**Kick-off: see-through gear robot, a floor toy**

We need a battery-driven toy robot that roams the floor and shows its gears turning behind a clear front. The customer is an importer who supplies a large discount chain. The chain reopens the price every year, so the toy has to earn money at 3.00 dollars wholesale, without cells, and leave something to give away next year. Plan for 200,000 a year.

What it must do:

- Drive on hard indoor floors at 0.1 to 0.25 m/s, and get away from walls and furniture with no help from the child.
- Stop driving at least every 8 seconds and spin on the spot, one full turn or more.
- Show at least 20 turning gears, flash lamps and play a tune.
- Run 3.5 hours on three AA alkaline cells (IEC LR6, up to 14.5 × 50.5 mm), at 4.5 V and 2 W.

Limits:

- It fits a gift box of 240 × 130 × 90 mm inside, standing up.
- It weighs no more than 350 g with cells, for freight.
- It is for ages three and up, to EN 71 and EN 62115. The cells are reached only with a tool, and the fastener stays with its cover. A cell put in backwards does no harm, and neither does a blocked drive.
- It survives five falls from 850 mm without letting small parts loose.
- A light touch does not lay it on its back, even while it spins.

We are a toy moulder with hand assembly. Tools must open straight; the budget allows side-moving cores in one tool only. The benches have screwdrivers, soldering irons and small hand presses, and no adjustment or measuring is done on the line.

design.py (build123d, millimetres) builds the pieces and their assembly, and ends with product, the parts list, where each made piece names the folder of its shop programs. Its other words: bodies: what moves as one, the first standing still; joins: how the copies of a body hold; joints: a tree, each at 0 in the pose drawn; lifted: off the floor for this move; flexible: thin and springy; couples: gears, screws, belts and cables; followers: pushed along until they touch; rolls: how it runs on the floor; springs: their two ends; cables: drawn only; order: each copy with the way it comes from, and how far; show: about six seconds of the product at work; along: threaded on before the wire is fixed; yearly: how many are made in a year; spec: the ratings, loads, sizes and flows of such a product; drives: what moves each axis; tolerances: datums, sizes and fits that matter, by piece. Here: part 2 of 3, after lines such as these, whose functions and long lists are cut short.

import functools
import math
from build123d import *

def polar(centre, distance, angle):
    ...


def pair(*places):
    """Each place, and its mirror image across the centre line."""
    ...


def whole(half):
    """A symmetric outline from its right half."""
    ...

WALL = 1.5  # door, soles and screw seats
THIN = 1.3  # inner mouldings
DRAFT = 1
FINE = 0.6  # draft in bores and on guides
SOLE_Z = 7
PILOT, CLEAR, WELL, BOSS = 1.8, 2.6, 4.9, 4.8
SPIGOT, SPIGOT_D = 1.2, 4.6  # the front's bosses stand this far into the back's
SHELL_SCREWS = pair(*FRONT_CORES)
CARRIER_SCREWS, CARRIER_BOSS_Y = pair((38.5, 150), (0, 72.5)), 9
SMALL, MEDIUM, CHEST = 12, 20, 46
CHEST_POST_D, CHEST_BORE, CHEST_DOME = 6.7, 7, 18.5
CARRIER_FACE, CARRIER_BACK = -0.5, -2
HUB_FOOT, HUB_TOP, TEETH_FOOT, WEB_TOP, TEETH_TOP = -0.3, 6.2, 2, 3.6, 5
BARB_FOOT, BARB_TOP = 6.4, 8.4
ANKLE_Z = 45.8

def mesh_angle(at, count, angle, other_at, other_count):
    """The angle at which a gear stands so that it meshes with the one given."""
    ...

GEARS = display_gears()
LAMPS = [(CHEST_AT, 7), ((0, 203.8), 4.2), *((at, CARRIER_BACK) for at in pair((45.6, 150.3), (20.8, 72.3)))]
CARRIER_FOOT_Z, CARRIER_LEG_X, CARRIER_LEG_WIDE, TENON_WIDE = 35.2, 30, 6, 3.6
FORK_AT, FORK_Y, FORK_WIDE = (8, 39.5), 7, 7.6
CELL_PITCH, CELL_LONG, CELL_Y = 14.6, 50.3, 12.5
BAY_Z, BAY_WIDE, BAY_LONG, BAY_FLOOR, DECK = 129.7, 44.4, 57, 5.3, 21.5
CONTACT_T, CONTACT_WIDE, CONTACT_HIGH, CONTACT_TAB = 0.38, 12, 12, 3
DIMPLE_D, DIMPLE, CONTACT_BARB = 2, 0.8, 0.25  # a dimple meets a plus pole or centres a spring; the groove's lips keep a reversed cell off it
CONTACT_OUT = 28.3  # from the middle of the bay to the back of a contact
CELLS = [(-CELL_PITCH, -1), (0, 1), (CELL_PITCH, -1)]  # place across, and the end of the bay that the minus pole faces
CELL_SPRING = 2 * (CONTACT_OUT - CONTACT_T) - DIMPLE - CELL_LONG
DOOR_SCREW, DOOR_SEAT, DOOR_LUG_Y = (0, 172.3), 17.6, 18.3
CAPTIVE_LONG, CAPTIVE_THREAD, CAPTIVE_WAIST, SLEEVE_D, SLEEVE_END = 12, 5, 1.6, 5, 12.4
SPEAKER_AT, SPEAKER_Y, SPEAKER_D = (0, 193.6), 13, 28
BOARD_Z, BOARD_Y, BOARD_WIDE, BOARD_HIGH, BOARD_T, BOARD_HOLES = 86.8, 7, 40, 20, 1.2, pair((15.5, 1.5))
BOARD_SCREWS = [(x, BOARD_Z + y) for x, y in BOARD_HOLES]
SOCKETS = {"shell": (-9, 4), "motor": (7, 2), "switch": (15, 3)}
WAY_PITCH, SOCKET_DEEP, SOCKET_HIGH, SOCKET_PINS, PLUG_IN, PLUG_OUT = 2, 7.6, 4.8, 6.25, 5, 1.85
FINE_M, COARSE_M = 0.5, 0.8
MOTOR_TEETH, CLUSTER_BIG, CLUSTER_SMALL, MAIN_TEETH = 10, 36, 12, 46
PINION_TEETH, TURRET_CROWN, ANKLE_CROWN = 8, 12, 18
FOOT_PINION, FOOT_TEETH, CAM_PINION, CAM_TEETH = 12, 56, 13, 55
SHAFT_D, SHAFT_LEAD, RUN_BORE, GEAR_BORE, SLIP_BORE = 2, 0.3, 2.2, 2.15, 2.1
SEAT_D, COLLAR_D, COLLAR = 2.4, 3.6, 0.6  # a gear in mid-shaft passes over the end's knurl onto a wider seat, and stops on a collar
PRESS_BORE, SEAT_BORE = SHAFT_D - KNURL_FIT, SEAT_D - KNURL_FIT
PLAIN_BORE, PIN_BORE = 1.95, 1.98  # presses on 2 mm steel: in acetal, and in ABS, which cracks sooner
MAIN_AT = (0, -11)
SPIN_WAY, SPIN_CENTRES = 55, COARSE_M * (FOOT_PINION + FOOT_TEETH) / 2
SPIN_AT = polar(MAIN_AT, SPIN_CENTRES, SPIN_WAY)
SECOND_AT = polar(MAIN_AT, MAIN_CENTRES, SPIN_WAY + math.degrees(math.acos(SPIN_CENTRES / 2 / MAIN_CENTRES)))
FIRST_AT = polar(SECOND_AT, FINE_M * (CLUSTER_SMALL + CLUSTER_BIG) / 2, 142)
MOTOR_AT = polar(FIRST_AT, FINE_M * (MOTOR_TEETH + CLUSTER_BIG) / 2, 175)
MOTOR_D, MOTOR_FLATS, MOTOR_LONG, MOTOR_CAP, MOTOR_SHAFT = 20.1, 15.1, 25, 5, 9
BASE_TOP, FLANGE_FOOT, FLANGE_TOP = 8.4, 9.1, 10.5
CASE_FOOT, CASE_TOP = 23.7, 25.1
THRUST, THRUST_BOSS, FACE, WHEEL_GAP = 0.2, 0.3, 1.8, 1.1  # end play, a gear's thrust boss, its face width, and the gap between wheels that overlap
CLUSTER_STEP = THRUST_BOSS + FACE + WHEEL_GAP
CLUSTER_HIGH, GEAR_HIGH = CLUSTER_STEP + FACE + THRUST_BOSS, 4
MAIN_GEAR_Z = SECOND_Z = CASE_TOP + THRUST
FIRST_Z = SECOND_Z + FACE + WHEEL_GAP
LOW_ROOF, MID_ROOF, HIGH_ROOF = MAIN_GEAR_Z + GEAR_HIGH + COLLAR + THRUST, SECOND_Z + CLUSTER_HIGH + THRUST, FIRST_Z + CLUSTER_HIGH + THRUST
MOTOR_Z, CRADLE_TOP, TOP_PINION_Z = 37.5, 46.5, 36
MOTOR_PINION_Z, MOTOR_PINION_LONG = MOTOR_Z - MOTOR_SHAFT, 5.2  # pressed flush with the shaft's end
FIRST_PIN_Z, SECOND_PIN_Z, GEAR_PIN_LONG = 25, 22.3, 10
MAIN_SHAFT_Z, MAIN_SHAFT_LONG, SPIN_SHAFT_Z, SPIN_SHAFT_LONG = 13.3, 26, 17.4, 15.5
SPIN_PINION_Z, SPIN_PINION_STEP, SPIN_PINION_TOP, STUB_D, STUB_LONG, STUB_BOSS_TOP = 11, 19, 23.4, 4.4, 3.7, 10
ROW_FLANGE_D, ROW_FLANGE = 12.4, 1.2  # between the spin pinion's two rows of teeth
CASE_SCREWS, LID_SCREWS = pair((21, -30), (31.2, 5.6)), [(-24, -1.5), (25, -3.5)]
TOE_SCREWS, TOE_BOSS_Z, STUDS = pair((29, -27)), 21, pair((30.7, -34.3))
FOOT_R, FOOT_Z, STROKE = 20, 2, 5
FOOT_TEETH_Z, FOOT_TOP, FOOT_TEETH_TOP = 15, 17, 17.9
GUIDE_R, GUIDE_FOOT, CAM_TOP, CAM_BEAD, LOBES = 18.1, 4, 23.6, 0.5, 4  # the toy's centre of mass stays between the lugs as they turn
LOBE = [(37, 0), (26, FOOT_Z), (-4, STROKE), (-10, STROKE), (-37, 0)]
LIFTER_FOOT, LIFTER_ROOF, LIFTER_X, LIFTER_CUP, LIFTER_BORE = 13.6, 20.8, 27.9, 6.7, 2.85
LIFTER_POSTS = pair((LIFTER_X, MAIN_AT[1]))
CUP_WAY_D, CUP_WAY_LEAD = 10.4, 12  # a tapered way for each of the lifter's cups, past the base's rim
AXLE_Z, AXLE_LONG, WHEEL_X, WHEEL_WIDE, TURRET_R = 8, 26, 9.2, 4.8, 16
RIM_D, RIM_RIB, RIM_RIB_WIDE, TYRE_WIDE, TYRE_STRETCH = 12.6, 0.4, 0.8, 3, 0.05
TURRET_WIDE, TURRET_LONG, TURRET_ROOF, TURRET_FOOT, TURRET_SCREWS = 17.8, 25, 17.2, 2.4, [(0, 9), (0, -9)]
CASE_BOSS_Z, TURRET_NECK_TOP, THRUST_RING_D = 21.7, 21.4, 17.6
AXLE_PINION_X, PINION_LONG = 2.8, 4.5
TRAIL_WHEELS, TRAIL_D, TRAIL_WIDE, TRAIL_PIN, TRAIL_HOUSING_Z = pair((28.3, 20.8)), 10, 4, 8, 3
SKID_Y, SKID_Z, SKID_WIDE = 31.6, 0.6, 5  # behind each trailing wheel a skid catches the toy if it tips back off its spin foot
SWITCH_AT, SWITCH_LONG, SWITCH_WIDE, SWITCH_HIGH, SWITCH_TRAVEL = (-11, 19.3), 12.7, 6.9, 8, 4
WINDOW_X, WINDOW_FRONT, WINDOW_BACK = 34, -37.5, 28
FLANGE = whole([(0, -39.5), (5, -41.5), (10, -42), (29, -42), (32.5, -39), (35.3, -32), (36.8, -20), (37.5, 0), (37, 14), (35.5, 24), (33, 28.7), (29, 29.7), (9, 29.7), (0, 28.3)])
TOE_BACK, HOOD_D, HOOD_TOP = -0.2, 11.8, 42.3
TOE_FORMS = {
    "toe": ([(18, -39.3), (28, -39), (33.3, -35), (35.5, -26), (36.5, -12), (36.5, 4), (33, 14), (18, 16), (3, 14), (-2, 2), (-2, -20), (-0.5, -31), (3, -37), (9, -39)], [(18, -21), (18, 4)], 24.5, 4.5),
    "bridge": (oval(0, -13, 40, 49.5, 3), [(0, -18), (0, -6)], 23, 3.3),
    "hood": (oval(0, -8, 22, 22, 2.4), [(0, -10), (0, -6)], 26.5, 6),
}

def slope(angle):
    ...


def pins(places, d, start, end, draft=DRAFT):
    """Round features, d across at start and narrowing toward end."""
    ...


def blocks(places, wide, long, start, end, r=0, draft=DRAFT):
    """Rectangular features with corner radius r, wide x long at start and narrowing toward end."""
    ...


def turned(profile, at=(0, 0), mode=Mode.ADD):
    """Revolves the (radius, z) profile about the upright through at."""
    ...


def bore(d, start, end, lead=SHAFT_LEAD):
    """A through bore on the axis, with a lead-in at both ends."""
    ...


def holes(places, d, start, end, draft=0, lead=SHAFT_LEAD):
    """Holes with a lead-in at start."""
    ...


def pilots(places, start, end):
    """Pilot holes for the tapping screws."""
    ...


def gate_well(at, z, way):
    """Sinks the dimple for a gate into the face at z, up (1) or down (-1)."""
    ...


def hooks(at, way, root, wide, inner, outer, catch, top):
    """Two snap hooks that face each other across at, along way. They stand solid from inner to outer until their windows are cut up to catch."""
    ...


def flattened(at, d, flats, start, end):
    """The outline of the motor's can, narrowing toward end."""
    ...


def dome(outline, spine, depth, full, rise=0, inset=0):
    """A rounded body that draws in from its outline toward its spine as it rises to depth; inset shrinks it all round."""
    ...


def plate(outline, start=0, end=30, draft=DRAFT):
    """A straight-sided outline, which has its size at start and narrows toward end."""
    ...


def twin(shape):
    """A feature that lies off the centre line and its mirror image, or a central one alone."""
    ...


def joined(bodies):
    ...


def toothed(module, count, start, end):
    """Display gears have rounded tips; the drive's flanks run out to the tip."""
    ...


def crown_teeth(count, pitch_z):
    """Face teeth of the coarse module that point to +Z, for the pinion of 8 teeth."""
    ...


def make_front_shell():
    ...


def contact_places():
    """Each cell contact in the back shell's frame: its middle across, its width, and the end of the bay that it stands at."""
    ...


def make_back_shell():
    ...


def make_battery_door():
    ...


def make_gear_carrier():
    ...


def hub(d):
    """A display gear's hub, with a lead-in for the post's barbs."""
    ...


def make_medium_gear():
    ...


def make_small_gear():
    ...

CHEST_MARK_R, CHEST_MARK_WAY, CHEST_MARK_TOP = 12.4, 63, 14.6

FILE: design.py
def make_chest_wheel():
    hole, top = CHEST_BORE / 2, CHEST_DOME
    with BuildPart() as wheel:
        toothed(1, CHEST, TEETH_FOOT, TEETH_TOP)
        turned([(0, TEETH_TOP), (20.6, TEETH_TOP), (20.3, 7.4), (18.8, 8.2), (18.6, 9.8), (16.8, 11), (16.6, 13), (15, 13.4), (14.8, 12.6), (9.6, 15), (9.4, 16.2), (7.6, 16.7), (7.4, 17.6), (5.8, 17.9), (5.6, top), (0, top)])  # dome with its rings
        for count, wide, high, turns in ((4, 36, 0, [0]), (4, 3, 0.3, [6.5, 16.5, 26.5])):  # fan-shaped panels between the rings, and three ribs on each
            fan = Face(Wire.make_polygon([(9.2 + high, 0, 14.6), (15.2 - high, 0, 12.2), (15.2 - high, 0, 13.1 + 1.4 * high), (9.2 + high, 0, 15.9 + 0.5 * high)]))
            for turn in turns:
                with PolarLocations(0, count, turn):
                    add(Solid.revolve(fan, wide, Axis.Z))
        with PolarLocations(0, 2, CHEST_MARK_WAY):  # two dots and two arrows between them
            add(pins([(CHEST_MARK_R, 0)], 2, 13, CHEST_MARK_TOP, 5))
            add(plate([polar((0, CHEST_MARK_R - 0.3), 1.7, angle) for angle in (90, 210, 330)], 12.9, CHEST_MARK_TOP, 3))
        turned([(hole + 1.2, TEETH_FOOT), (19.4, TEETH_FOOT), (19.1, 6), (17.3, 8.2), (14.6, 11.1), (8.6, 13.9), (hole + 1.5, 16.4)], mode=Mode.SUBTRACT)
        turned([(0, HUB_FOOT), (hole + 1.15, HUB_FOOT), (hole + 1.2, TEETH_FOOT), (0, TEETH_FOOT)])
        turned([(0, HUB_FOOT), (hole + 0.4, HUB_FOOT), (hole + 0.05, HUB_FOOT + 0.4), (hole - 0.15, top), (0, top)], mode=Mode.SUBTRACT)
    return wheel.part


ANKLE_PITCH_Z = -MAIN_AT[1] - COARSE_M * PINION_TEETH / 2


def make_ankle_gear():
    pitch = COARSE_M * ANKLE_CROWN / 2
    with BuildPart() as gear:
        toothed(1, MEDIUM, TEETH_FOOT, TEETH_TOP)
        add(pins([(0, 0)], 2 * pitch + 2.5, TEETH_TOP, ANKLE_PITCH_Z - 1.3 * COARSE_M))
        add(pins([(0, 0)], 2 * pitch - 0.8, ANKLE_PITCH_Z, WEB_TOP), mode=Mode.SUBTRACT)
        crown_teeth(ANKLE_CROWN, ANKLE_PITCH_Z)
        hub(7.8)
    return gear.part


# ---------------------------------------------------------------- base and toe cover


def switch_window():
    """The slot for the switch's lever, which runs on up to the barbs of its hooks"""
    return blocks([SWITCH_AT], SWITCH_LONG + 0.4, 4, SOLE_Z, BASE_TOP + SWITCH_HIGH + 0.1, draft=FINE)[0]


def skid_notches(start, end):
    """The flange is open over each skid, for the steel that forms it"""
    return blocks([(x, SKID_Y) for x, _ in TRAIL_WHEELS], SKID_WIDE + 1, 2 * (SKID_Y - WINDOW_BACK + 0.3), start, end, draft=0)


def make_base():
    middle = (0, (WINDOW_FRONT + WINDOW_BACK) / 2)
    wide, long = 2 * WINDOW_X - 0.4, WINDOW_BACK - WINDOW_FRONT - 0.4
    switch_top, housing_back = BASE_TOP + SWITCH_HIGH, TRAIL_WHEELS[0][1] + TRAIL_D / 2 + 0.6
    with BuildPart() as base:
        with BuildSketch(Plane.XY.offset(FLANGE_FOOT)) as flange:
            Polygon(*FLANGE, align=None)
            fillet(flange.vertices(), 3)
        extrude(amount=FLANGE_TOP - FLANGE_FOOT, dir=(0, 0, 1))
        add(blocks([middle], wide, long, FLANGE_FOOT, SOLE_Z, 3.4))
        add(blocks([middle], wide - 2 * THIN, long - 2 * THIN, FLANGE_TOP, BASE_TOP, 2.1) + skid_notches(SOLE_Z, FLANGE_TOP), mode=Mode.SUBTRACT)
        add(pins(LIFTER_POSTS, CUP_WAY_D, FLANGE_TOP, BASE_TOP, CUP_WAY_LEAD), mode=Mode.SUBTRACT)
        add(pins(STUDS, 4.2, SOLE_Z, 2.5, 2) + pins([SPIN_AT], STUB_D + 2.6, SOLE_Z, SOLE_Z - THIN) + pins([SPIN_AT], STUB_D + 2.6, BASE_TOP, STUB_BOSS_TOP))
        add(blocks(TRAIL_WHEELS, TRAIL_PIN, TRAIL_D + 3.4, SOLE_Z, TRAIL_HOUSING_Z, 1.5))  # housings of the trailing wheels
        with BuildSketch(Plane.YZ, mode=Mode.PRIVATE) as runner:  # their skids, with a ramp at both ends
            Polygon((housing_back, SOLE_Z), (housing_back, TRAIL_HOUSING_Z), (housing_back + 1.4, SKID_Z), (SKID_Y - 0.6, SKID_Z), (SKID_Y - 0.1, SKID_Z + 0.6), (SKID_Y, SOLE_Z), align=None)
        runners = Solid.extrude(runner.sketch.face().moved(Pos(-WINDOW_X, 0)), (2 * WINDOW_X, 0, 0))
        add([skid & runners for skid in blocks([(x, SKID_Y) for x, _ in TRAIL_WHEELS], SKID_WIDE, 20, SOLE_Z, 0)])
        add(blocks([(x, SKID_Y - 2.5) for x, _ in TRAIL_WHEELS], SKID_WIDE - 2 * THIN, 2.4, SOLE_Z, SKID_Z + WALL), mode=Mode.SUBTRACT)
        add(pins(CASE_SCREWS, BOSS, BASE_TOP, CASE_FOOT, FINE) + pins(TOE_SCREWS, WELL + 2.7, BASE_TOP, TOE_BOSS_Z, FINE))
        add(blocks([SWITCH_AT], SWITCH_LONG + 2.8, SWITCH_WIDE + 2.8, BASE_TOP, BASE_TOP + 4, 1))  # pocket of the switch, with a hook at each end
        add(blocks([SWITCH_AT], SWITCH_LONG + 0.3, SWITCH_WIDE + 0.3, BASE_TOP, BASE_TOP + 4, draft=-DRAFT) + blocks([SWITCH_AT], SWITCH_LONG + 4, 5.2, BASE_TOP, BASE_TOP + 4, draft=-DRAFT), mode=Mode.SUBTRACT)
        add(hooks(SWITCH_AT, (1, 0, 0), BASE_TOP, 3, SWITCH_LONG / 2 - 0.6, SWITCH_LONG / 2 + 1.3, switch_top + 0.1, switch_top + 2.2))
        add(switch_window(), mode=Mode.SUBTRACT)
        add(pins([MAIN_AT], 2 * FOOT_R + 0.6, SOLE_Z, BASE_TOP, -10) + blocks(TRAIL_WHEELS, TRAIL_WIDE + 0.6, TRAIL_D + 0.9, TRAIL_HOUSING_Z, BASE_TOP, draft=-FINE), mode=Mode.SUBTRACT)
        add(pins(STUDS, 1.7, BASE_TOP, 4, 2) + pilots(CASE_SCREWS, CASE_FOOT, CASE_FOOT - 8), mode=Mode.SUBTRACT)
        add(holes([SPIN_AT], STUB_D + 0.2, STUB_BOSS_TOP, SOLE_Z) + holes(LIFTER_POSTS, 2.45, BASE_TOP, SOLE_Z, lead=0.4), mode=Mode.SUBTRACT)
        add(pins(TOE_SCREWS, WELL + 0.3, SOLE_Z, TOE_BOSS_Z - THIN, FINE) + pins(TOE_SCREWS, CLEAR, SOLE_Z, TOE_BOSS_Z, 0) + pins(CASE_SCREWS, 2.4, SOLE_Z, CASE_FOOT - 9.3), mode=Mode.SUBTRACT)
        with Locations(*[(x, y, TRAIL_D / 2) for x, y in TRAIL_WHEELS]):
            Cylinder(PIN_BORE / 2, TRAIL_PIN + 1, rotation=(0, 90, 0), mode=Mode.SUBTRACT)
    return base.part


def toe_body(inset):
    bodies = [body for outline, spine, high, full in TOE_FORMS.values() for body in twin(dome(outline, spine, high, full, inset=inset))]
    cap = pins([MAIN_AT], HOOD_D - 2 * inset, LOW_ROOF, HOOD_TOP - inset)[0]  # over the pinion that drives the ankle gear
    return joined(bodies).moved(Pos(0, 0, FLANGE_TOP)) + cap.fillet(1.6 - inset, cap.edges().group_by(Axis.Z)[-1])


def toe_cuts():
    """The cover is open toward the carrier, and notched for the ankle gear."""
    return blocks([(0, TOE_BACK + 15)], 90, 30, FLANGE_TOP, 45, draft=-DRAFT) + blocks([(0, 0)], 23, 18.2, 30, 45, draft=-DRAFT)


def toe_room():
    with BuildPart() as room:
        add(toe_body(THIN))
        add(pins(TOE_SCREWS, BOSS, TOE_BOSS_Z, 36, -FINE), mode=Mode.SUBTRACT)
        add(pilots(TOE_SCREWS, TOE_BOSS_Z, TOE_BOSS_Z + 10.5))
    return room.part


def toe_outside():
    with BuildPart() as outside:
        add(toe_body(0))
        for proud, wide, top in ((0.4, 17, 36), (0.7, 16.4, 24.5)):  # a panel on each toe, in two steps
            add(joined(twin(dome(*TOE_FORMS["toe"], inset=-proud))).moved(Pos(0, 0, FLANGE_TOP)) & Compound(blocks(pair((16.8, -37)), wide, 14, FLANGE_TOP, top)))
        add(toe_cuts(), mode=Mode.SUBTRACT)
    return outside.part


def make_toe_cover():
    with BuildPart() as cover:
        add(toe_outside())
        add(toe_room(), mode=Mode.SUBTRACT)
    return cover.part


# ---------------------------------------------------------------- gearbox


def mortises():
    """The slots for the carrier's tenons, with a lead-in."""
    places, tenon = pair((CARRIER_LEG_X, -(CARRIER_FACE + CARRIER_BACK) / 2)), CARRIER_FACE - CARRIER_BACK
    return blocks(places, TENON_WIDE + 0.3, tenon + 0.3, CASE_TOP, CASE_FOOT, draft=0) + blocks(places, TENON_WIDE + 1.1, tenon + 1.1, CASE_TOP, CASE_TOP - 0.5, draft=45)


def make_gearbox_case():
    switch_fin = (SWITCH_AT[0], SWITCH_AT[1] - SWITCH_WIDE / 2 + 1.2)
    with BuildPart() as case:
        with BuildSketch(Plane.XY.offset(CASE_FOOT)) as floor:
            Polygon(*whole([(0, -33.2), (23.6, -33.2), (24.6, -24), (31.8, -17), (34, -2), (35, 8.5), (27, 20.6), (0, 20.6)])[1:], align=None)
            fillet(floor.vertices().filter_by(lambda corner: abs(corner.X) > 1), 2.5)
            for at, count in ((SPIN_AT, MAIN_TEETH), (FIRST_AT, CLUSTER_BIG)):
                with Locations(at):
                    Circle(FINE_M * (count + 2) / 2 + 0.6 + THIN)
        extrude(amount=CASE_TOP - CASE_FOOT, dir=(0, 0, 1))
        add(mortises(), mode=Mode.SUBTRACT)
        low = GUIDE_R - (CASE_FOOT - GUIDE_FOOT) * slope(FINE)
        turned([(0, CASE_FOOT), (GUIDE_R, CASE_FOOT), (low, GUIDE_FOOT + 0.8), (low - 0.5, GUIDE_FOOT), (0, GUIDE_FOOT)], MAIN_AT)  # the tube that guides foot and cam ring
        add(pins([MAIN_AT], 2 * GUIDE_R - 2.6, GUIDE_FOOT, CASE_FOOT, FINE), mode=Mode.SUBTRACT)
        for at in LIFTER_POSTS:  # they guide the lifter, and their points locate the base
            turned([(0, CASE_FOOT), (1.3, CASE_FOOT), (1.12, SOLE_Z + 0.6), (0.7, SOLE_Z), (0, SOLE_Z)], at)
        add(pins([MAIN_AT], THRUST_RING_D, CASE_FOOT, TURRET_ROOF + THIN))  # the ring that carries the toy on the turret's roof
        add(pins([MAIN_AT], THRUST_RING_D - 2.4, TURRET_ROOF + THIN, CASE_FOOT), mode=Mode.SUBTRACT)
        add(pins([MAIN_AT], 5, CASE_FOOT, CASE_BOSS_Z) + pins([SECOND_AT], 4.4, CASE_FOOT, SECOND_PIN_Z - 1.2) + pins([FIRST_AT], 4.4, CASE_TOP, FIRST_Z - THRUST) + pins(LID_SCREWS, BOSS, CASE_FOOT, CASE_FOOT - 5.5))
        add(blocks([switch_fin], 10, 1.3, CASE_FOOT, BASE_TOP + SWITCH_HIGH + 0.2))  # bears the finger's push on the switch
        add(holes([MAIN_AT, SPIN_AT], GEAR_BORE, CASE_TOP, CASE_BOSS_Z) + pins(CASE_SCREWS, CLEAR, CASE_TOP, CASE_FOOT, 0) + pilots(LID_SCREWS, CASE_TOP, CASE_FOOT - 4.4), mode=Mode.SUBTRACT)
        add(holes([FIRST_AT], PIN_BORE, FIRST_Z - THRUST, FIRST_PIN_Z) + holes([SECOND_AT], PIN_BORE, CASE_TOP, SECOND_PIN_Z), mode=Mode.SUBTRACT)  # the gear pins are pressed home
    return case.part


def lid_cups(wall, tower_top=MOTOR_Z - THIN):
    """The lid's cups over the gears and its tower under the motor: the room in them, grown by wall."""
    size = lambda count: FINE_M * (count + 2) + 1.2 + 2 * wall
    cups = pins([MAIN_AT, SPIN_AT], size(MAIN_TEETH), CASE_TOP, LOW_ROOF + wall) + pins([SECOND_AT], size(CLUSTER_BIG), CASE_TOP, MID_ROOF + wall) + pins([FIRST_AT], size(CLUSTER_BIG), CASE_TOP, HIGH_ROOF + wall)
    cups = [cup.fillet(wall, cup.edges().group_by(Axis.Z)[-1]) if wall else cup for cup in cups]
    return [*cups, flattened(MOTOR_AT, MOTOR_D + 0.5 + 2 * wall, MOTOR_FLATS + 0.5 + 2 * wall, CASE_TOP, tower_top)]


CAN_RIM = MOTOR_Z + MOTOR_LONG - MOTOR_CAP


def hook_windows():
    """The ways of the steel that forms the barbs of the motor's hooks."""
    return blocks([(MOTOR_AT[0], MOTOR_AT[1] + side * (MOTOR_FLATS / 2 - 1.05)) for side in (1, -1)], 6, 3, CASE_TOP, CAN_RIM + 0.1, draft=FINE)


def make_gearbox_lid():
    second_top, first_top, spin_top = SECOND_PIN_Z + GEAR_PIN_LONG + 0.1, FIRST_PIN_Z + GEAR_PIN_LONG + 0.1, SPIN_SHAFT_Z + SPIN_SHAFT_LONG
    flat, end, fork = MOTOR_FLATS / 2 + 0.58, MOTOR_D / 2 + 0.58, (FORK_AT[0], FORK_Y + WALL / 2)
    grips = [(MOTOR_AT[0] + x, MOTOR_AT[1] + y) for x, y in pair((4.8, flat), (4.8, -flat), (end, 0))]
    with BuildPart() as lid:
        add(lid_cups(THIN, CRADLE_TOP))
        for at, cup in zip(LID_SCREWS, (MOTOR_AT, SPIN_AT)):  # ears for its screws
            with BuildSketch(Plane.XY.offset(CASE_TOP)):
                SlotCenterPoint(((at[0] + cup[0]) / 2, (at[1] + cup[1]) / 2), at, 5.6)
            extrude(amount=THIN)
        add(blocks([fork], FORK_WIDE, WALL + 0.2, LOW_ROOF, FORK_AT[1] + 3, draft=FINE))  # the fork that the carrier is screwed to
        add(blocks([fork], CLEAR, 4, FORK_AT[1] - CLEAR / 2, FORK_AT[1] + 3, draft=-DRAFT), mode=Mode.SUBTRACT)
        add(lid_cups(0), mode=Mode.SUBTRACT)
        add(flattened(MOTOR_AT, MOTOR_D + 0.4, MOTOR_FLATS + 0.4, CRADLE_TOP, MOTOR_Z), mode=Mode.SUBTRACT)
        add(pins(grips, 1.2, MOTOR_Z, CRADLE_TOP - 1, 0) + pins(grips, 1.2, CRADLE_TOP - 1, CRADLE_TOP, 25))  # six ribs grip the can
        add(hooks(MOTOR_AT, (0, 1, 0), CRADLE_TOP, 5, MOTOR_FLATS / 2 - 0.45, MOTOR_FLATS / 2 + THIN, CAN_RIM + 0.1, CAN_RIM + 2.4))  # two hooks catch its rim
        add(hook_windows(), mode=Mode.SUBTRACT)
        add(pins([MAIN_AT], 4.8, LOW_ROOF + THIN, TOP_PINION_Z - 0.5) + pins([SPIN_AT], 4.6, LOW_ROOF + THIN, spin_top) + pins([SECOND_AT], 4.6, MID_ROOF + THIN, second_top + 1) + pins([FIRST_AT], 4.6, HIGH_ROOF, MOTOR_Z - THIN, -DRAFT))
        add(holes([MAIN_AT], GEAR_BORE, LOW_ROOF, TOP_PINION_Z) + holes([SPIN_AT], GEAR_BORE, LOW_ROOF, spin_top), mode=Mode.SUBTRACT)  # open, so that an anvil backs each shaft at the press
        add(holes([SECOND_AT], SLIP_BORE, MID_ROOF, second_top) + holes([FIRST_AT], SLIP_BORE, HIGH_ROOF, first_top), mode=Mode.SUBTRACT)
        add(pins([MOTOR_AT], 6.2, MOTOR_Z, MOTOR_Z - THIN, 0) + pins(LID_SCREWS, CLEAR, CASE_TOP, CASE_TOP + THIN, 0), mode=Mode.SUBTRACT)
    return lid.part


WEB_GATE, SPIN_GATE, WHEEL_GATE = (5, 0), (2.9, 0), (3.6, 0)


def make_motor_pinion():
    with BuildPart() as pinion:
        toothed(FINE_M, MOTOR_TEETH, 0, MOTOR_PINION_LONG)
        bore(PLAIN_BORE, 0, MOTOR_PINION_LONG, 0.2)
    return pinion.part


def make_cluster_gear():
    top = CLUSTER_STEP + FACE
    with BuildPart() as gear:
        toothed(FINE_M, CLUSTER_SMALL, THRUST_BOSS, CLUSTER_STEP)
        toothed(FINE_M, CLUSTER_BIG, CLUSTER_STEP, top)
        add(pins([(0, 0)], 4.2, THRUST_BOSS, 0) + pins([(0, 0)], 4.2, top, CLUSTER_HIGH))  # a thrust boss at each end
        bore(GEAR_BORE, 0, CLUSTER_HIGH, 0.2)
        gate_well(WEB_GATE, top, -1)
    return gear.part


def make_main_gear():
    with BuildPart() as gear:
        toothed(FINE_M, MAIN_TEETH, THRUST_BOSS, THRUST_BOSS + FACE)
        turned([(0, 0), (2.7, 0), (2.7, THRUST_BOSS + FACE), (2.6, GEAR_HIGH), (0, GEAR_HIGH)])
        bore(SEAT_BORE, 0, GEAR_HIGH)
        gate_well(WEB_GATE, THRUST_BOSS, 1)
    return gear.part


def make_pinion():
    with BuildPart() as pinion:
        toothed(COARSE_M, PINION_TEETH, 0, PINION_LONG)
        add(holes([(0, 0)], PRESS_BORE, 0, MAIN_SHAFT_Z + MAIN_SHAFT_LONG - TOP_PINION_Z), mode=Mode.SUBTRACT)  # the shaft bottoms in it
        gate_well((0, 0), PINION_LONG, -1)
    return pinion.part

def make_axle_pinion():
    with BuildPart() as pinion:
        toothed(COARSE_M, PINION_TEETH, 0, PINION_LONG)
        bore(SEAT_BORE, 0, PINION_LONG)
    return pinion.part


def make_spin_pinion():
    step, top, floor = (z - SPIN_PINION_Z for z in (SPIN_PINION_STEP, SPIN_PINION_TOP, SPIN_SHAFT_Z))
    with BuildPart() as pinion:
        toothed(COARSE_M, FOOT_PINION, 0, step)
        add(pins([(0, 0)], ROW_FLANGE_D, step, step + ROW_FLANGE))  # keeps foot and cam ring each in its own row, also when the foot is pulled out
        toothed(COARSE_M, CAM_PINION, step + ROW_FLANGE, top)
        turned([(0, 0), (STUB_D / 2, 0), (STUB_D / 2, 0.5 - STUB_LONG), (STUB_D / 2 - 0.4, -STUB_LONG), (0, -STUB_LONG)])  # the stub that runs in the base
        add(holes([(0, 0)], PRESS_BORE, top, floor) + pins([(0, 0)], 2, -STUB_LONG, floor - THIN, FINE), mode=Mode.SUBTRACT)  # the shaft bottoms on a web
        gate_well(SPIN_GATE, top, -1)
    return pinion.part


def shaft_outline(long, seat=None, collar=None):
    """Radius and height along a shaft with chamfered ends. Its seat runs from the first height given to the collar, which lies at the second."""
    r, steps = SHAFT_D / 2, []
    if seat:
        way = math.copysign(1, collar - seat)
        steps = [(r, seat), (SEAT_D / 2, seat + way * SHAFT_LEAD), (SEAT_D / 2, collar), (COLLAR_D / 2, collar), (COLLAR_D / 2, collar + way * COLLAR), (r, collar + way * COLLAR)][:: int(way)]
    return [(0, 0), (r - SHAFT_LEAD, 0), (r, SHAFT_LEAD), *steps, (r, long - SHAFT_LEAD), (r - SHAFT_LEAD, long), (0, long)]


def shaft(*sizes):
    with BuildPart() as rod:
        turned(shaft_outline(*sizes))
    return rod.part


# Each shaft: length, and from its lower end the start of its seat and the face of its collar
MAIN_SHAFT, SPIN_SHAFT = ((long, MAIN_GEAR_Z - z, MAIN_GEAR_Z + GEAR_HIGH - z) for long, z in ((MAIN_SHAFT_LONG, MAIN_SHAFT_Z), (SPIN_SHAFT_LONG, SPIN_SHAFT_Z)))
DRIVE_AXLE = AXLE_LONG, AXLE_LONG / 2 + AXLE_PINION_X + PINION_LONG, AXLE_LONG / 2 + AXLE_PINION_X


def make_main_shaft():
    return shaft(*MAIN_SHAFT)


def make_spin_shaft():
    return shaft(*SPIN_SHAFT)


def make_drive_axle():
    return shaft(*DRIVE_AXLE)


def make_wheel_pin():
    return shaft(TRAIL_PIN)


# ---------------------------------------------------------------- spin foot

LUG_TOP = FOOT_TOP + STROKE + 0.1
FOOT_GATE, CAM_GATE = (GUIDE_R + 0.1, 0), (FOOT_R + 0.4, 0)


def make_spin_foot():
    with BuildPart() as foot:
        toothed(COARSE_M, FOOT_TEETH, FOOT_TEETH_Z, FOOT_TEETH_TOP)
        add(pins([(0, 0)], 2 * FOOT_R + 1.1, FOOT_TEETH_TOP, FOOT_TOP), mode=Mode.SUBTRACT)
        turned([(0, FOOT_Z), (FOOT_R - 0.5, FOOT_Z), (FOOT_R - 0.2, FOOT_Z + 0.3), (FOOT_R, FOOT_TEETH_Z), (0, FOOT_TEETH_Z)])
        with BuildSketch(Plane.YZ.offset(FOOT_R / 2), mode=Mode.PRIVATE) as crest:  # a lug for each lobe of the cam, midway between two
            with BuildLine():
                Polyline((2.2, LUG_TOP - 0.6), (3.4, FOOT_TOP), (-3.4, FOOT_TOP), (-2.2, LUG_TOP - 0.6))
                ThreePointArc((-2.2, LUG_TOP - 0.6), (0, LUG_TOP), (2.2, LUG_TOP - 0.6))
            make_face()
        lug = Solid.extrude(crest.sketch.face(), (FOOT_R, 0, 0)) & pins([(0, 0)], 2 * FOOT_R, FOOT_TOP, LUG_TOP + 1)[0]
        with PolarLocations(0, LOBES, 180 / LOBES):
            add(lug)
        turned([(0, FOOT_Z), (TURRET_R + 0.6, FOOT_Z), (TURRET_R + 0.6, FOOT_Z + WALL), (GUIDE_R, FOOT_Z + WALL), (GUIDE_R + 0.2, LUG_TOP), (0, LUG_TOP)], mode=Mode.SUBTRACT)
        gate_well(FOOT_GATE, FOOT_Z, 1)
    return foot.part


def cam_lobe():
    """One lobe, of helical ramps that hang from the ring."""
    ramps = []
    for (start, low), (end, high) in zip(LOBE, LOBE[1:]):
        stations = [(start + (end - start) * k / 4, LUG_TOP - low - (high - low) * k / 4) for k in range(5)]
        sections = [Wire.make_polygon([(*polar((0, 0), r, angle), z) for r, z in ((GUIDE_R - 1, foot), (FOOT_R + 1, foot), (FOOT_R + 1, LUG_TOP + 0.3), (GUIDE_R - 1, LUG_TOP + 0.3))]) for angle, foot in stations]
        ramps.append(Solid.make_loft(sections))
    return joined(ramps) & pins([(0, 0)], 2 * FOOT_R + 0.2, CAM_TOP, FOOT_TOP - 1)[0]


def make_cam_ring():
    low, top = LUG_TOP - STROKE - 0.5, CAM_TOP - CAM_BEAD
    with BuildPart() as ring:
        toothed(COARSE_M, CAM_TEETH, LUG_TOP - 1, top)
        add(pins([(0, 0)], 2 * FOOT_R + 0.5, LUG_TOP - 1, LUG_TOP), mode=Mode.SUBTRACT)
        add(pins([(0, 0)], 2 * GUIDE_R + 3, top, CAM_TOP, 10))  # it bears on the case by a narrow bead
        with PolarLocations(0, LOBES):
            add(cam_lobe())
        turned([(0, low), (GUIDE_R + 0.3, low), (GUIDE_R + 0.2, CAM_TOP), (0, CAM_TOP)], mode=Mode.SUBTRACT)
    return ring.part


def make_lifter():
    ears = pair((LIFTER_X, 0))
    with BuildPart() as lifter:
        with BuildSketch(Plane.XY.offset(LIFTER_FOOT)):
            Circle(FOOT_R + 3.2)
            Rectangle(2 * LIFTER_X, 6.6)
            Circle(FOOT_R + 0.3, mode=Mode.SUBTRACT)
            with Locations(polar((0, 0), SPIN_CENTRES, SPIN_WAY)):  # open at the spin pinion
                Circle(9, mode=Mode.SUBTRACT)
        extrude(amount=FOOT_TEETH_Z - LIFTER_FOOT)
        add(pins(ears, LIFTER_CUP + 2.1, LIFTER_FOOT, LIFTER_ROOF + THIN))  # cups over the springs
        add(pins(ears, LIFTER_CUP, LIFTER_FOOT, LIFTER_ROOF), mode=Mode.SUBTRACT)
        add(pins(ears, 4.7, LIFTER_ROOF, LIFTER_FOOT, FINE))
        add(holes(ears, LIFTER_BORE, LIFTER_ROOF + THIN, LIFTER_FOOT, FINE), mode=Mode.SUBTRACT)
    return lifter.part


def coil(outer, wire, long):
    with BuildPart() as spring:
        turned([(outer / 2 - wire, 0), (outer / 2, 0), (outer / 2, long), (outer / 2 - wire, long)])
    return spring.part


LIFTER_COIL = 5.7, 0.35, LIFTER_ROOF - BASE_TOP  # outside, wire, fitted length
CELL_COIL = 4.8, 0.5, CELL_SPRING


def make_lifter_spring():
    return coil(*LIFTER_COIL)


# ---------------------------------------------------------------- turret and wheels

TURRET_PITCH_Z = AXLE_Z + COARSE_M * PINION_TEETH / 2 + 0.1
CROWN_TOP = TURRET_ROOF - THRUST
CROWN_ROOT = CROWN_TOP - TURRET_PITCH_Z - 1.3 * COARSE_M
CROWN_HUB = CROWN_ROOT - 1.4
CAP_SEAT, AXLE_FLOAT = 5.2, 0.25  # the float lets the toy lean so little that it always falls back


def axle_notches(float_up=0):
    """The axle's two bearings; the left one lets it float upward."""
    notches = []
    for way, play in ((1, 0), (-1, float_up)):
        with BuildSketch(Plane.YZ.offset(way * (TURRET_WIDE / 2 - 2.5)), mode=Mode.PRIVATE) as notch:
            with Locations((0, AXLE_Z + play)):
                Circle(RUN_BORE / 2)
                if play:
                    Rectangle(RUN_BORE, play, align=(Align.CENTER, Align.MAX))
        notches.append(Solid.extrude(notch.sketch.face(), (4 * way, 0, 0)))
    return notches


def make_turret_body():
    with BuildPart() as body:
        add(blocks([(0, 0)], TURRET_WIDE, TURRET_LONG, AXLE_Z, TURRET_ROOF + THIN, 3))
        add(pins([(0, 0)], 5, TURRET_ROOF + THIN, TURRET_NECK_TOP))  # the neck that runs on the main shaft
        add(blocks([(0, 0)], TURRET_WIDE - 2 * THIN, TURRET_LONG - 2 * THIN, AXLE_Z, TURRET_ROOF, 1.7), mode=Mode.SUBTRACT)
        add(pins(TURRET_SCREWS, SPIGOT_D, AXLE_Z, TURRET_ROOF, -FINE) + pins(TURRET_SCREWS, SPIGOT_D, AXLE_Z, CAP_SEAT + THIN))
        add(pilots(TURRET_SCREWS, CAP_SEAT + THIN, TURRET_ROOF - 0.5), mode=Mode.SUBTRACT)
        bore(RUN_BORE, TURRET_ROOF, TURRET_NECK_TOP)
        add(axle_notches(AXLE_FLOAT), mode=Mode.SUBTRACT)  # the left wheel bears little, so at an obstacle it slips and the turret swings round
    return body.part


def make_turret_cap():
    floor = TURRET_FOOT + THIN
    with BuildPart() as cap:
        with BuildSketch(Plane.XY.offset(TURRET_FOOT)):
            Circle(TURRET_R)
            with Locations(*pair((WHEEL_X + 4.8, 0))):
                Rectangle(10, 15.4, mode=Mode.SUBTRACT)
        extrude(amount=THIN)
        add(blocks([(0, 0)], TURRET_WIDE + 0.1, TURRET_LONG + 0.1, floor, AXLE_Z, 3))
        add(blocks([(0, 0)], TURRET_WIDE - 2 * THIN, TURRET_LONG - 2 * THIN, AXLE_Z, floor, 1.7), mode=Mode.SUBTRACT)
        add(pins(TURRET_SCREWS, WELL + 2.4, floor, CAP_SEAT + THIN))
        add(pins(TURRET_SCREWS, WELL, TURRET_FOOT, CAP_SEAT) + pins(TURRET_SCREWS, CLEAR, CAP_SEAT, CAP_SEAT + THIN, 0) + pins(TURRET_SCREWS, SPIGOT_D + 0.3, CAP_SEAT + THIN, AXLE_Z, -DRAFT), mode=Mode.SUBTRACT)
        add(axle_notches(), mode=Mode.SUBTRACT)
    return cap.part


def make_turret_crown():  # drawn teeth up
    outer = COARSE_M * (TURRET_CROWN / 2 + 1.4) + 0.15
    with BuildPart() as crown:
        turned([(0, 0), (2.4, 0), (2.5, CROWN_HUB), (outer, CROWN_HUB), (outer, CROWN_ROOT), (0, CROWN_ROOT)])
        crown_teeth(TURRET_CROWN, CROWN_TOP - TURRET_PITCH_Z)
        add(holes([(0, 0)], PRESS_BORE, 0, CROWN_TOP - MAIN_SHAFT_Z), mode=Mode.SUBTRACT)  # the shaft bottoms in it
    return crown.part


def rim(r, wide):
    """The section of the tyre's seat, from the inner side out, with the rib that keeps the tyre on"""
    half = [(r - 0.03, wide / 2), (r, RIM_RIB_WIDE / 2 + 0.1), (r + RIM_RIB, RIM_RIB_WIDE / 2)]
    return [*((x, WHEEL_WIDE / 2 - z) for x, z in half), *((x, WHEEL_WIDE / 2 + z) for x, z in reversed(half))]


def make_drive_wheel():
    r = RIM_D / 2
    with BuildPart() as wheel:
        turned([(0, 0), *rim(r, WHEEL_WIDE), (r - 1.3, WHEEL_WIDE), (r - 1.4, THIN), (2.3, THIN), (2.2, WHEEL_WIDE), (0, WHEEL_WIDE)])
        add(holes([(0, 0)], PRESS_BORE, 0, AXLE_LONG / 2 - WHEEL_X), mode=Mode.SUBTRACT)  # the axle bottoms in it
        gate_well(WHEEL_GATE, 0, 1)
    return wheel.part


def make_tyre():
    with BuildPart() as tyre:  # its bore is drawn unstretched
        turned([(AXLE_Z, (WHEEL_WIDE + TYRE_WIDE) / 2), (AXLE_Z, (WHEEL_WIDE - TYRE_WIDE) / 2), *rim(RIM_D / 2 / (1 + TYRE_STRETCH), TYRE_WIDE)])
        fillet(tyre.edges().filter_by(GeomType.CIRCLE).group_by(SortBy.RADIUS)[-1], 0.6)
    return tyre.part


def make_trailing_wheel():
    r, web, side = TRAIL_D / 2, 0.7, TRAIL_WIDE / 2 - THRUST_BOSS
    with BuildPart() as wheel:
        half = [(2.1, TRAIL_WIDE / 2), (2.2, web), (r - 1.4, web), (r - 1.3, side), (r - 0.4, side), (r - 0.05, side - 0.4)]
        turned([(0, TRAIL_WIDE / 2), *half, (r, 0), *((x, -z) for x, z in reversed(half)), (0, -TRAIL_WIDE / 2)])
        bore(RUN_BORE, -TRAIL_WIDE / 2, TRAIL_WIDE / 2, 0.2)
    return wheel.part


# ---------------------------------------------------------------- electrics


def contact_outline(wide, tab):
    """A contact standing on y = 0, with a barb on each edge that bites into its groove; a terminal has a solder tab."""
    edge = wide / 2
    foot = [(0, -3.1), (CONTACT_TAB / 2, -3.1), (CONTACT_TAB / 2, 0)] if tab else [(0, 0)]
    side = [(edge - 0.6, 0), (edge, 0.6), (edge, 5), (edge + CONTACT_BARB, 5.8), (edge, 5.8), (edge, CONTACT_HIGH - 0.6), (edge - 0.6, CONTACT_HIGH)]
    return [p for p in whole([*foot, *side]) if p[0]]


def dimples(wide):
    """A place on the axis of each cell that the contact serves."""
    return pair(((wide - CONTACT_WIDE) / 2, CELL_Y - BAY_FLOOR))


def contact(wide, tab):
    with BuildPart() as strip:
        with BuildSketch():
            Polygon(*contact_outline(wide, tab), align=None)
        extrude(amount=CONTACT_T, dir=(0, 0, 1))
        add(pins(dimples(wide), DIMPLE_D + 2 * DIMPLE, CONTACT_T, CONTACT_T + DIMPLE, 45))
        add(pins(dimples(wide), DIMPLE_D + 2 * DIMPLE, 0, DIMPLE, 45), mode=Mode.SUBTRACT)
    return strip.part


def make_link_contact():
    return contact(CELL_PITCH + CONTACT_WIDE, False)


def make_end_contact():
    return contact(CONTACT_WIDE, True)


def make_cell_spring():
    return coil(*CELL_COIL)


def make_board():
    with BuildPart() as board:
        with BuildSketch():
            Rectangle(BOARD_WIDE, BOARD_HIGH)
            with Locations(*BOARD_HOLES):
                Circle(1.35, mode=Mode.SUBTRACT)
        extrude(amount=BOARD_T)
    return board.part


# ---------------------------------------------------------------- bought parts


def tapping_screw(long, head=4.4, shank=None):
    shank = shank or [(0.25, -long), (1.15, 1.85 - long), (1.15, 0)]
    with BuildPart() as screw:
        turned([(0, -long), *shank, (head / 2, 0), (head / 2, 0.6), (2.1, 0.8), (2, 1.3), (1.4, 1.9), (0, 1.9)])
        for angle in (0, 90):  # cross recess
            with Locations(Location((0, 0, 1.9), (0, 0, angle))):
                Box(2.3, 0.5, 2, mode=Mode.SUBTRACT)
    return screw.part


def make_short_screw():
    return tapping_screw(6)


def make_long_screw():
    return tapping_screw(8)


def make_washer_screw():
    return tapping_screw(6, 8)


def make_captive_screw():
    tip, waist = -CAPTIVE_LONG, CAPTIVE_THREAD - CAPTIVE_LONG
    return tapping_screw(CAPTIVE_LONG, shank=[(0.75, tip), (1.15, tip + 0.6), (1.15, waist), (CAPTIVE_WAIST / 2, waist), (CAPTIVE_WAIST / 2, 0)])


def socket(name):
    """It lies on the board with its mouth at y = 0, and has a slot for the plug's key."""
    wide = WAY_PITCH * SOCKETS[name][1] + 1.9
    with BuildPart() as housing:
        Box(wide, SOCKET_DEEP, SOCKET_HIGH, align=(Align.CENTER, Align.MIN, Align.MIN))
        with Locations((0, 0, 0.6)):
            Box(wide - 1.2, PLUG_IN, SOCKET_HIGH - 1.2, align=(Align.CENTER, Align.MIN, Align.MIN), mode=Mode.SUBTRACT)
            Box(1.6, PLUG_IN, SOCKET_HIGH, align=(Align.CENTER, Align.MIN, Align.MIN), mode=Mode.SUBTRACT)
    return housing.part


def plug(name):
    wide = WAY_PITCH * SOCKETS[name][1] + 1.9
    with BuildPart() as housing:
        with Locations((0, 0, SOCKET_HIGH / 2)):
            Box(wide - 1.18, PLUG_IN, SOCKET_HIGH - 1.18, align=(Align.CENTER, Align.MIN, Align.CENTER))
            chamfer(housing.edges().group_by(Axis.Y)[-1], SHAFT_LEAD)
            Box(wide - 0.1, PLUG_OUT, SOCKET_HIGH - 0.3, align=(Align.CENTER, Align.MAX, Align.CENTER))
            Box(1.3, PLUG_IN - 1, SOCKET_HIGH / 2 - 0.15, align=(Align.CENTER, Align.MIN, Align.MIN))  # key
    return housing.part


def make_shell_socket():
    return socket("shell")


def make_motor_socket():
    return socket("motor")


def make_switch_socket():
    return socket("switch")


def make_shell_plug():
    return plug("shell")


def make_motor_plug():
    return plug("motor")


def make_switch_plug():
    return plug("switch")


def make_gear_pin():
    return shaft(GEAR_PIN_LONG)


def make_cell():
    with BuildPart() as cell:
        turned([(0, 0), (6.75, 0), (7.15, 0.5), (7.15, 48.6), (6.75, 49.1), (2.55, 49.1), (2.55, CELL_LONG), (0, CELL_LONG)])
    return cell.part


def make_lamp():
    with BuildPart() as lamp:
        turned([(0, 0), (1.9, 0), (1.9, 1), (1.5, 1), (1.5, 5.2), (0, 5.2)])
        fillet(lamp.edges().group_by(Axis.Z)[-1], 1.45)
        Box(3, 0.5, 4, align=(Align.CENTER, Align.CENTER, Align.MAX))  # leads
    return lamp.part


def make_motor_can():
    with BuildPart() as can:
        for less, top, long in ((0, 0, MOTOR_LONG - MOTOR_CAP), (1, MOTOR_CAP - MOTOR_LONG, MOTOR_CAP)):  # steel can and plastic end cap
            with BuildSketch(Plane.XY.offset(top)):
                Circle((MOTOR_D - less) / 2)
                Rectangle(MOTOR_D + 1, MOTOR_FLATS - less, mode=Mode.INTERSECT)
            extrude(amount=-long)
        fillet(can.faces().sort_by(Axis.Z)[-1].edges(), 0.9)
        add(pins([(0, 0)], 6.1, 0, 1.6, 0) + pins([(0, 0)], 6.1, -MOTOR_LONG, -MOTOR_LONG - 1.5, 0) + blocks(pair((6.6, 0)), 0.4, 2, -MOTOR_LONG, -MOTOR_LONG - 3, draft=0))
        Cylinder(SHAFT_D / 2 + 0.02, 5.2, mode=Mode.SUBTRACT)
    return can.part


def make_motor_shaft():
    with BuildPart() as rotor:
        add(pins([(0, 0)], SHAFT_D, -2.5, MOTOR_SHAFT, 0))
        chamfer(rotor.edges().group_by(Axis.Z)[-1], 0.2)
    return rotor.part


SPEAKER_HIGH, SPEAKER_RIM, SPEAKER_GASKET, SPEAKER_TRAY, SPEAKER_FLOOR, SPEAKER_CUP, SPEAKER_VENT = 5, 2, 0.6, 2.6, 22, 13.5, 2.2
SPEAKER_TABS = pair((SPEAKER_CUP / 10, -(SPEAKER_FLOOR + SPEAKER_CUP) / 4))


def make_speaker_basket():
    r, mouth, floor, rim = SPEAKER_D / 2, SPEAKER_D / 2 - SPEAKER_RIM - 0.8, SPEAKER_FLOOR / 2, -SPEAKER_GASKET
    with BuildPart() as basket:
        turned([(0, -SPEAKER_TRAY), (floor, -SPEAKER_TRAY), (mouth, rim), (r, rim), (r, rim - 0.5), (mouth + 0.5, rim - 0.5), (floor + 0.4, -SPEAKER_TRAY - 0.5), (0, -SPEAKER_TRAY - 0.5)])
        with PolarLocations(-SPEAKER_TABS[0][1], 6):
            Cylinder(SPEAKER_VENT / 2, 2 * SPEAKER_HIGH, mode=Mode.SUBTRACT)
        add(pins([(0, 0)], SPEAKER_CUP, -SPEAKER_HIGH, -SPEAKER_TRAY, 0))  # the magnet in its cup
        fillet(basket.edges().group_by(Axis.Z)[0], 0.5)
    return basket.part


def make_speaker_cone():
    edge, rim, coil, roll, low = SPEAKER_D / 2 - SPEAKER_RIM, -SPEAKER_GASKET, 0.36 * SPEAKER_CUP, 0.07 * SPEAKER_D, 0.6 - SPEAKER_TRAY
    with BuildPart() as cone:
        with BuildSketch(Plane.XZ):
            with BuildLine():
                for up in (0, 0.25):
                    Line((edge - 0.02, rim + up), (edge - 0.8, rim + up))
                    ThreePointArc((edge - 0.8, rim + up), (edge - 0.8 - roll / 2, rim + up + roll / 10), (edge - 0.8 - roll, rim + up))
                    Line((edge - 0.8 - roll, rim + up), (coil, low + up))
                    ThreePointArc((coil, low + up), (coil / 2, low + up + 0.19 * coil), (0, low + up + coil / 4))
                Line((edge - 0.02, rim), (edge - 0.02, rim + 0.25))
                Line((0, low + coil / 4), (0, low + coil / 4 + 0.25))
            make_face()
        revolve(axis=Axis.Z)
    return cone.part


def make_speaker_gasket():
    r = SPEAKER_D / 2
    with BuildPart() as gasket:
        turned([(r - SPEAKER_RIM, 0), (r, 0), (r, -SPEAKER_GASKET), (r - SPEAKER_RIM, -SPEAKER_GASKET)])
    return gasket.part


def make_speaker_terminals():
    back = -SPEAKER_TRAY - 0.5
    with BuildPart() as terminals:
        add(blocks([(0, SPEAKER_TABS[0][1])], 0.38 * SPEAKER_CUP, (SPEAKER_FLOOR - SPEAKER_CUP) / 2 - 0.6, back, back - 0.6, draft=0))
        add(pins(SPEAKER_TABS, 0.16 * SPEAKER_CUP, back - 0.6, back - 0.8, 0))  # solder
    return terminals.part


def make_switch_body():
    with BuildPart() as body:
        add(blocks([(0, 0)], SWITCH_LONG - 0.4, SWITCH_WIDE - 0.4, 0, 0.8, draft=0) + blocks([(0, 0)], SWITCH_LONG, SWITCH_WIDE, 0.8, SWITCH_HIGH, draft=0))
        add(blocks([(0, 0)], 4.2 + SWITCH_TRAVEL, 3.2, SWITCH_HIGH - 1, SWITCH_HIGH, draft=0), mode=Mode.SUBTRACT)
        add(blocks(pair((0, 0), (4.7, 0)), 1.2, 0.4, 0, -3.2, draft=0))
    return body.part


def make_switch_lever():
    with BuildPart() as lever:
        add(blocks([(-SWITCH_TRAVEL / 2, 0)], 4, 3, SWITCH_HIGH - 0.95, SWITCH_HIGH + 4, draft=0))
    return lever.part


# ---------------------------------------------------------------- assembly

FACING = Location(Plane.XZ)  # depth toward the viewer
BEHIND = Location(Plane((0, 0, 0), x_dir=(-1, 0, 0), z_dir=(0, 1, 0)))  # depth toward the back
FLIP = Rot(180, 0, 0)

# The angles at which the drive's gears mesh
MAIN_ANGLE = 0
SECOND_ANGLE = mesh_angle(MAIN_AT, MAIN_TEETH, MAIN_ANGLE, SECOND_AT, CLUSTER_SMALL)
SPIN_GEAR_ANGLE = mesh_angle(SECOND_AT, CLUSTER_SMALL, SECOND_ANGLE, SPIN_AT, MAIN_TEETH)
FIRST_ANGLE = mesh_angle(SECOND_AT, CLUSTER_BIG, SECOND_ANGLE, FIRST_AT, CLUSTER_SMALL)
MOTOR_ANGLE = mesh_angle(FIRST_AT, CLUSTER_BIG, FIRST_ANGLE, MOTOR_AT, MOTOR_TEETH)
FOOT_ANGLE = mesh_angle(SPIN_AT, FOOT_PINION, 0, MAIN_AT, FOOT_TEETH)
CAM_ANGLE = mesh_angle(SPIN_AT, CAM_PINION, 0, MAIN_AT, CAM_TEETH)


def upright(at, z=0, angle=0):
    return Pos(*at, z) * Rot(0, 0, angle)


def gear_piece(name):
    _, _, count, _, colour = GEARS[name]
    return {"ankle": "Ankle gear", "chest": "Chest wheel"}.get(name) or f"{colour.capitalize()} {'medium' if count == MEDIUM else 'small'} gear"


def gear_places(piece):
    return [FACING * upright(at, 0, angle) for name, (_, at, _, angle, _) in GEARS.items() if gear_piece(name) == piece]


def gear_copy(name):
    return f"{gear_piece(name)}-{[other for other in GEARS if gear_piece(other) == gear_piece(name)].index(name) + 1}"


def in_bay(x, end, inward=0):
    """A place on the cells' axis at that end of the bay, with Z pointing into the bay and Y toward the door."""
    return Location(Plane((x, CELL_Y, BAY_Z + end * (CONTACT_OUT - inward)), x_dir=(-end, 0, 0), z_dir=(0, 0, -end)))


CONTACT_PLACES = [(wide, in_bay(-x, end) * Pos(0, BAY_FLOOR - CELL_Y)) for x, wide, end in contact_places()]
SWITCH_PLACE = upright(SWITCH_AT, BASE_TOP + SWITCH_HIGH) * FLIP
SPEAKER_PLACE = BEHIND * Pos(*SPEAKER_AT, SPEAKER_Y)
ON_AXLE = Pos(*MAIN_AT, AXLE_Z)
BOARD_PLACE = BEHIND * Pos(0, BOARD_Z, BOARD_Y)
SOCKET_PLACES = {name: BOARD_PLACE * Pos(x, -BOARD_HIGH / 2, BOARD_T) for name, (x, _) in SOCKETS.items()}

if __name__ == "__main__":
    medium, small, main_gear, cluster = make_medium_gear(), make_small_gear(), make_main_gear(), make_cluster_gear()
    short_screw, long_screw, gear_pin, wheel_pin, lamp, cell = make_short_screw(), make_long_screw(), make_gear_pin(), make_wheel_pin(), make_lamp(), make_cell()
    wheel, tyre, trailing, lifter_spring, cell_spring = make_drive_wheel(), make_tyre(), make_trailing_wheel(), make_lifter_spring(), make_cell_spring()
    link, terminal = make_link_contact(), make_end_contact()
    assembly = Compound(children=[
        FACING * make_front_shell(),  # Front shell-1
        BEHIND * make_back_shell(),  # Back shell-1
        BEHIND * make_battery_door(),  # Battery door-1
        FACING * make_gear_carrier(),  # Gear carrier-1
        Pos() * make_base(),  # Base-1
        Pos() * make_toe_cover(),  # Toe cover-1
        gear_places("Ankle gear")[0] * make_ankle_gear(),  # Ankle gear-1
        gear_places("Chest wheel")[0] * make_chest_wheel(),  # Chest wheel-1
        *[place * medium for place in gear_places("Purple medium gear")],  # Purple medium gear
        *[place * medium for place in gear_places("Pink medium gear")],  # Pink medium gear
        *[place * medium for place in gear_places("Blue medium gear")],  # Blue medium gear
        *[place * medium for place in gear_places("Yellow medium gear")],  # Yellow medium gear
        *[place * medium for place in gear_places("Green medium gear")],  # Green medium gear
        *[place * medium for place in gear_places("Orange medium gear")],  # Orange medium gear
        *[place * small for place in gear_places("Purple small gear")],  # Purple small gear
        *[place * small for place in gear_places("Pink small gear")],  # Pink small gear
        *[place * small for place in gear_places("Orange small gear")],  # Orange small gear
        Pos() * make_gearbox_case(),  # Gearbox case-1
        Pos() * make_gearbox_lid(),  # Gearbox lid-1
        upright(MOTOR_AT, MOTOR_Z) * FLIP * make_motor_can(),  # Motor can-1
        upright(MOTOR_AT, MOTOR_Z) * FLIP * make_motor_shaft(),  # Motor shaft-1
        upright(MOTOR_AT, MOTOR_PINION_Z, MOTOR_ANGLE) * make_motor_pinion(),  # Motor pinion-1
        upright(FIRST_AT, FIRST_Z, FIRST_ANGLE) * cluster,  # Cluster gear-1
        upright(SECOND_AT, SECOND_Z, SECOND_ANGLE) * cluster,  # Cluster gear-2
        upright(FIRST_AT, FIRST_PIN_Z) * gear_pin,  # Gear pin-1
        upright(SECOND_AT, SECOND_PIN_Z) * gear_pin,  # Gear pin-2
        upright(MAIN_AT, MAIN_GEAR_Z, MAIN_ANGLE) * main_gear,  # Main gear-1
        upright(SPIN_AT, MAIN_GEAR_Z, SPIN_GEAR_ANGLE) * main_gear,  # Main gear-2
        upright(MAIN_AT, MAIN_SHAFT_Z) * make_main_shaft(),  # Main shaft-1
        upright(SPIN_AT, SPIN_SHAFT_Z) * make_spin_shaft(),  # Spin shaft-1
        upright(MAIN_AT, TOP_PINION_Z) * make_pinion(),  # Pinion-1
        ON_AXLE * Rot(0, 90, 0) * Pos(0, 0, AXLE_PINION_X) * make_axle_pinion(),  # Axle pinion-1
        upright(SPIN_AT, SPIN_PINION_Z) * make_spin_pinion(),  # Spin pinion-1
        upright(MAIN_AT, 0, FOOT_ANGLE) * make_spin_foot(),  # Spin foot-1
        upright(MAIN_AT, 0, CAM_ANGLE) * make_cam_ring(),  # Cam ring-1
        upright(MAIN_AT) * make_lifter(),  # Lifter-1
        *[upright(at, BASE_TOP) * lifter_spring for at in LIFTER_POSTS],  # Lifter spring
        upright(MAIN_AT) * make_turret_body(),  # Turret body-1
        upright(MAIN_AT) * make_turret_cap(),  # Turret cap-1
        upright(MAIN_AT, CROWN_TOP, 180 / TURRET_CROWN) * FLIP * make_turret_crown(),  # Turret crown-1
        ON_AXLE * Rot(0, 90, 0) * Pos(0, 0, -AXLE_LONG / 2) * make_drive_axle(),  # Drive axle-1
        *[ON_AXLE * Rot(0, turn, 0) * Pos(0, 0, WHEEL_X) * wheel for turn in (90, -90)],  # Drive wheel
        *[ON_AXLE * Rot(0, turn, 0) * Pos(0, 0, WHEEL_X) * tyre for turn in (90, -90)],  # Tyre
        *[Pos(*at, TRAIL_D / 2) * Rot(0, 90, 0) * trailing for at in TRAIL_WHEELS],  # Trailing wheel
        *[Pos(*at, TRAIL_D / 2) * Rot(0, turn, 0) * Pos(0, 0, -TRAIL_PIN / 2) * wheel_pin for at, turn in zip(TRAIL_WHEELS, (90, -90))],  # Wheel pin
        SWITCH_PLACE * make_switch_body(),  # Switch body-1
        SWITCH_PLACE * make_switch_lever(),  # Switch lever-1
        BOARD_PLACE * make_board(),  # Board-1
        SOCKET_PLACES["shell"] * make_shell_socket(),  # Shell socket-1
        SOCKET_PLACES["motor"] * make_motor_socket(),  # Motor socket-1
        SOCKET_PLACES["switch"] * make_switch_socket(),  # Switch socket-1
        SOCKET_PLACES["shell"] * make_shell_plug(),  # Shell plug-1
        SOCKET_PLACES["motor"] * make_motor_plug(),  # Motor plug-1
        SOCKET_PLACES["switch"] * make_switch_plug(),  # Switch plug-1
        SPEAKER_PLACE * make_speaker_basket(),  # Speaker basket-1
        SPEAKER_PLACE * make_speaker_cone(),  # Speaker cone-1
        SPEAKER_PLACE * make_speaker_gasket(),  # Speaker gasket-1
        SPEAKER_PLACE * make_speaker_terminals(),  # Speaker terminals-1
        *[FACING * Pos(*at, seat - 1) * lamp for at, seat in LAMPS],  # Lamp
        *[place * link for wide, place in CONTACT_PLACES if wide > CONTACT_WIDE],  # Link contact
        *[place * terminal for wide, place in CONTACT_PLACES if wide == CONTACT_WIDE],  # End contact
        *[in_bay(x, end, CONTACT_T) * cell_spring for x, end in CELLS],  # Cell spring
        *[in_bay(x, end, CONTACT_T + CELL_SPRING) * cell for x, end in CELLS],  # Cell
        *[BEHIND * Pos(*at, SPIGOT + WALL) * long_screw for at in SHELL_SCREWS],  # Shell screw
        *[BEHIND * Pos(*at, CARRIER_BOSS_Y + WALL) * long_screw for at in CARRIER_SCREWS],  # Carrier screw
        *[upright(at, CASE_TOP) * long_screw for at in CASE_SCREWS],  # Case screw
        *[upright(at, CASE_TOP + THIN) * short_screw for at in LID_SCREWS],  # Lid screw
        *[upright(at, TOE_BOSS_Z - THIN) * FLIP * long_screw for at in TOE_SCREWS],  # Toe screw
        *[upright(MAIN_AT, CAP_SEAT) * Pos(*at) * FLIP * long_screw for at in TURRET_SCREWS],  # Turret screw
        *[BEHIND * Pos(*at, BOARD_Y + BOARD_T) * short_screw for at in BOARD_SCREWS],  # Board screw
        BEHIND * Pos(-FORK_AT[0], FORK_AT[1], FORK_Y + WALL) * short_screw,  # Fork screw-1
        BEHIND * Pos(*DOOR_SCREW, DOOR_SEAT + WALL) * make_captive_screw(),  # Door screw-1
        FACING * Pos(0, ANKLE_Z, BARB_FOOT) * make_washer_screw(),  # Ankle screw-1
    ])


# ---------------------------------------------------------------- product

BLUE, BLACK, WHITE = "#6fa6e6 plastic", "#1c1c1e plastic", "#f0eee6 plastic"
COLOURS = {"purple": "#9a5ce0 plastic", "pink": "#f0288c plastic", "blue": "#5aaaf0 plastic", "yellow": "#f5cd28 plastic", "green": "#96e632 plastic", "orange": "#ff6414 plastic"}
ACETAL, WIRE = "acetal (POM)", "cold-heading steel C10C"
X, Y, Z = [1, 0, 0], [0, 1, 0], [0, 0, 1]
DOWN, FORWARD = [0, 0, -1], [0, -1, 0]


def made(name, material, finish, folder=None):
    return {name: {"folder": folder or name.lower().replace(" ", "_"), "material": material, "finish": finish}}


def copies(name, count):
    return [f"{name}-{k + 1}" for k in range(count)]


def put(names, way=None, travel=40):
    return {"put": [names] if isinstance(names, str) else names, **({"from": way, "travel": travel} if way else {})}


def hinge(name, at, axis, on="frame"):
    return {"name": name, "type": "hinge", "on": on, "moves": name, "at": list(at), "axis": axis}


def geared(follows, drive, ratio, follower, driver):
    return {"follows": follows, "drive": drive, "ratio": ratio, "between": [follower, driver]}


# The lamps' wire pads, in pairs along the board's upper edge: place across, seen from behind
PAD_PITCH, PAD_ROW, PAIR_PITCH = 3.6, 8.2, 6.4
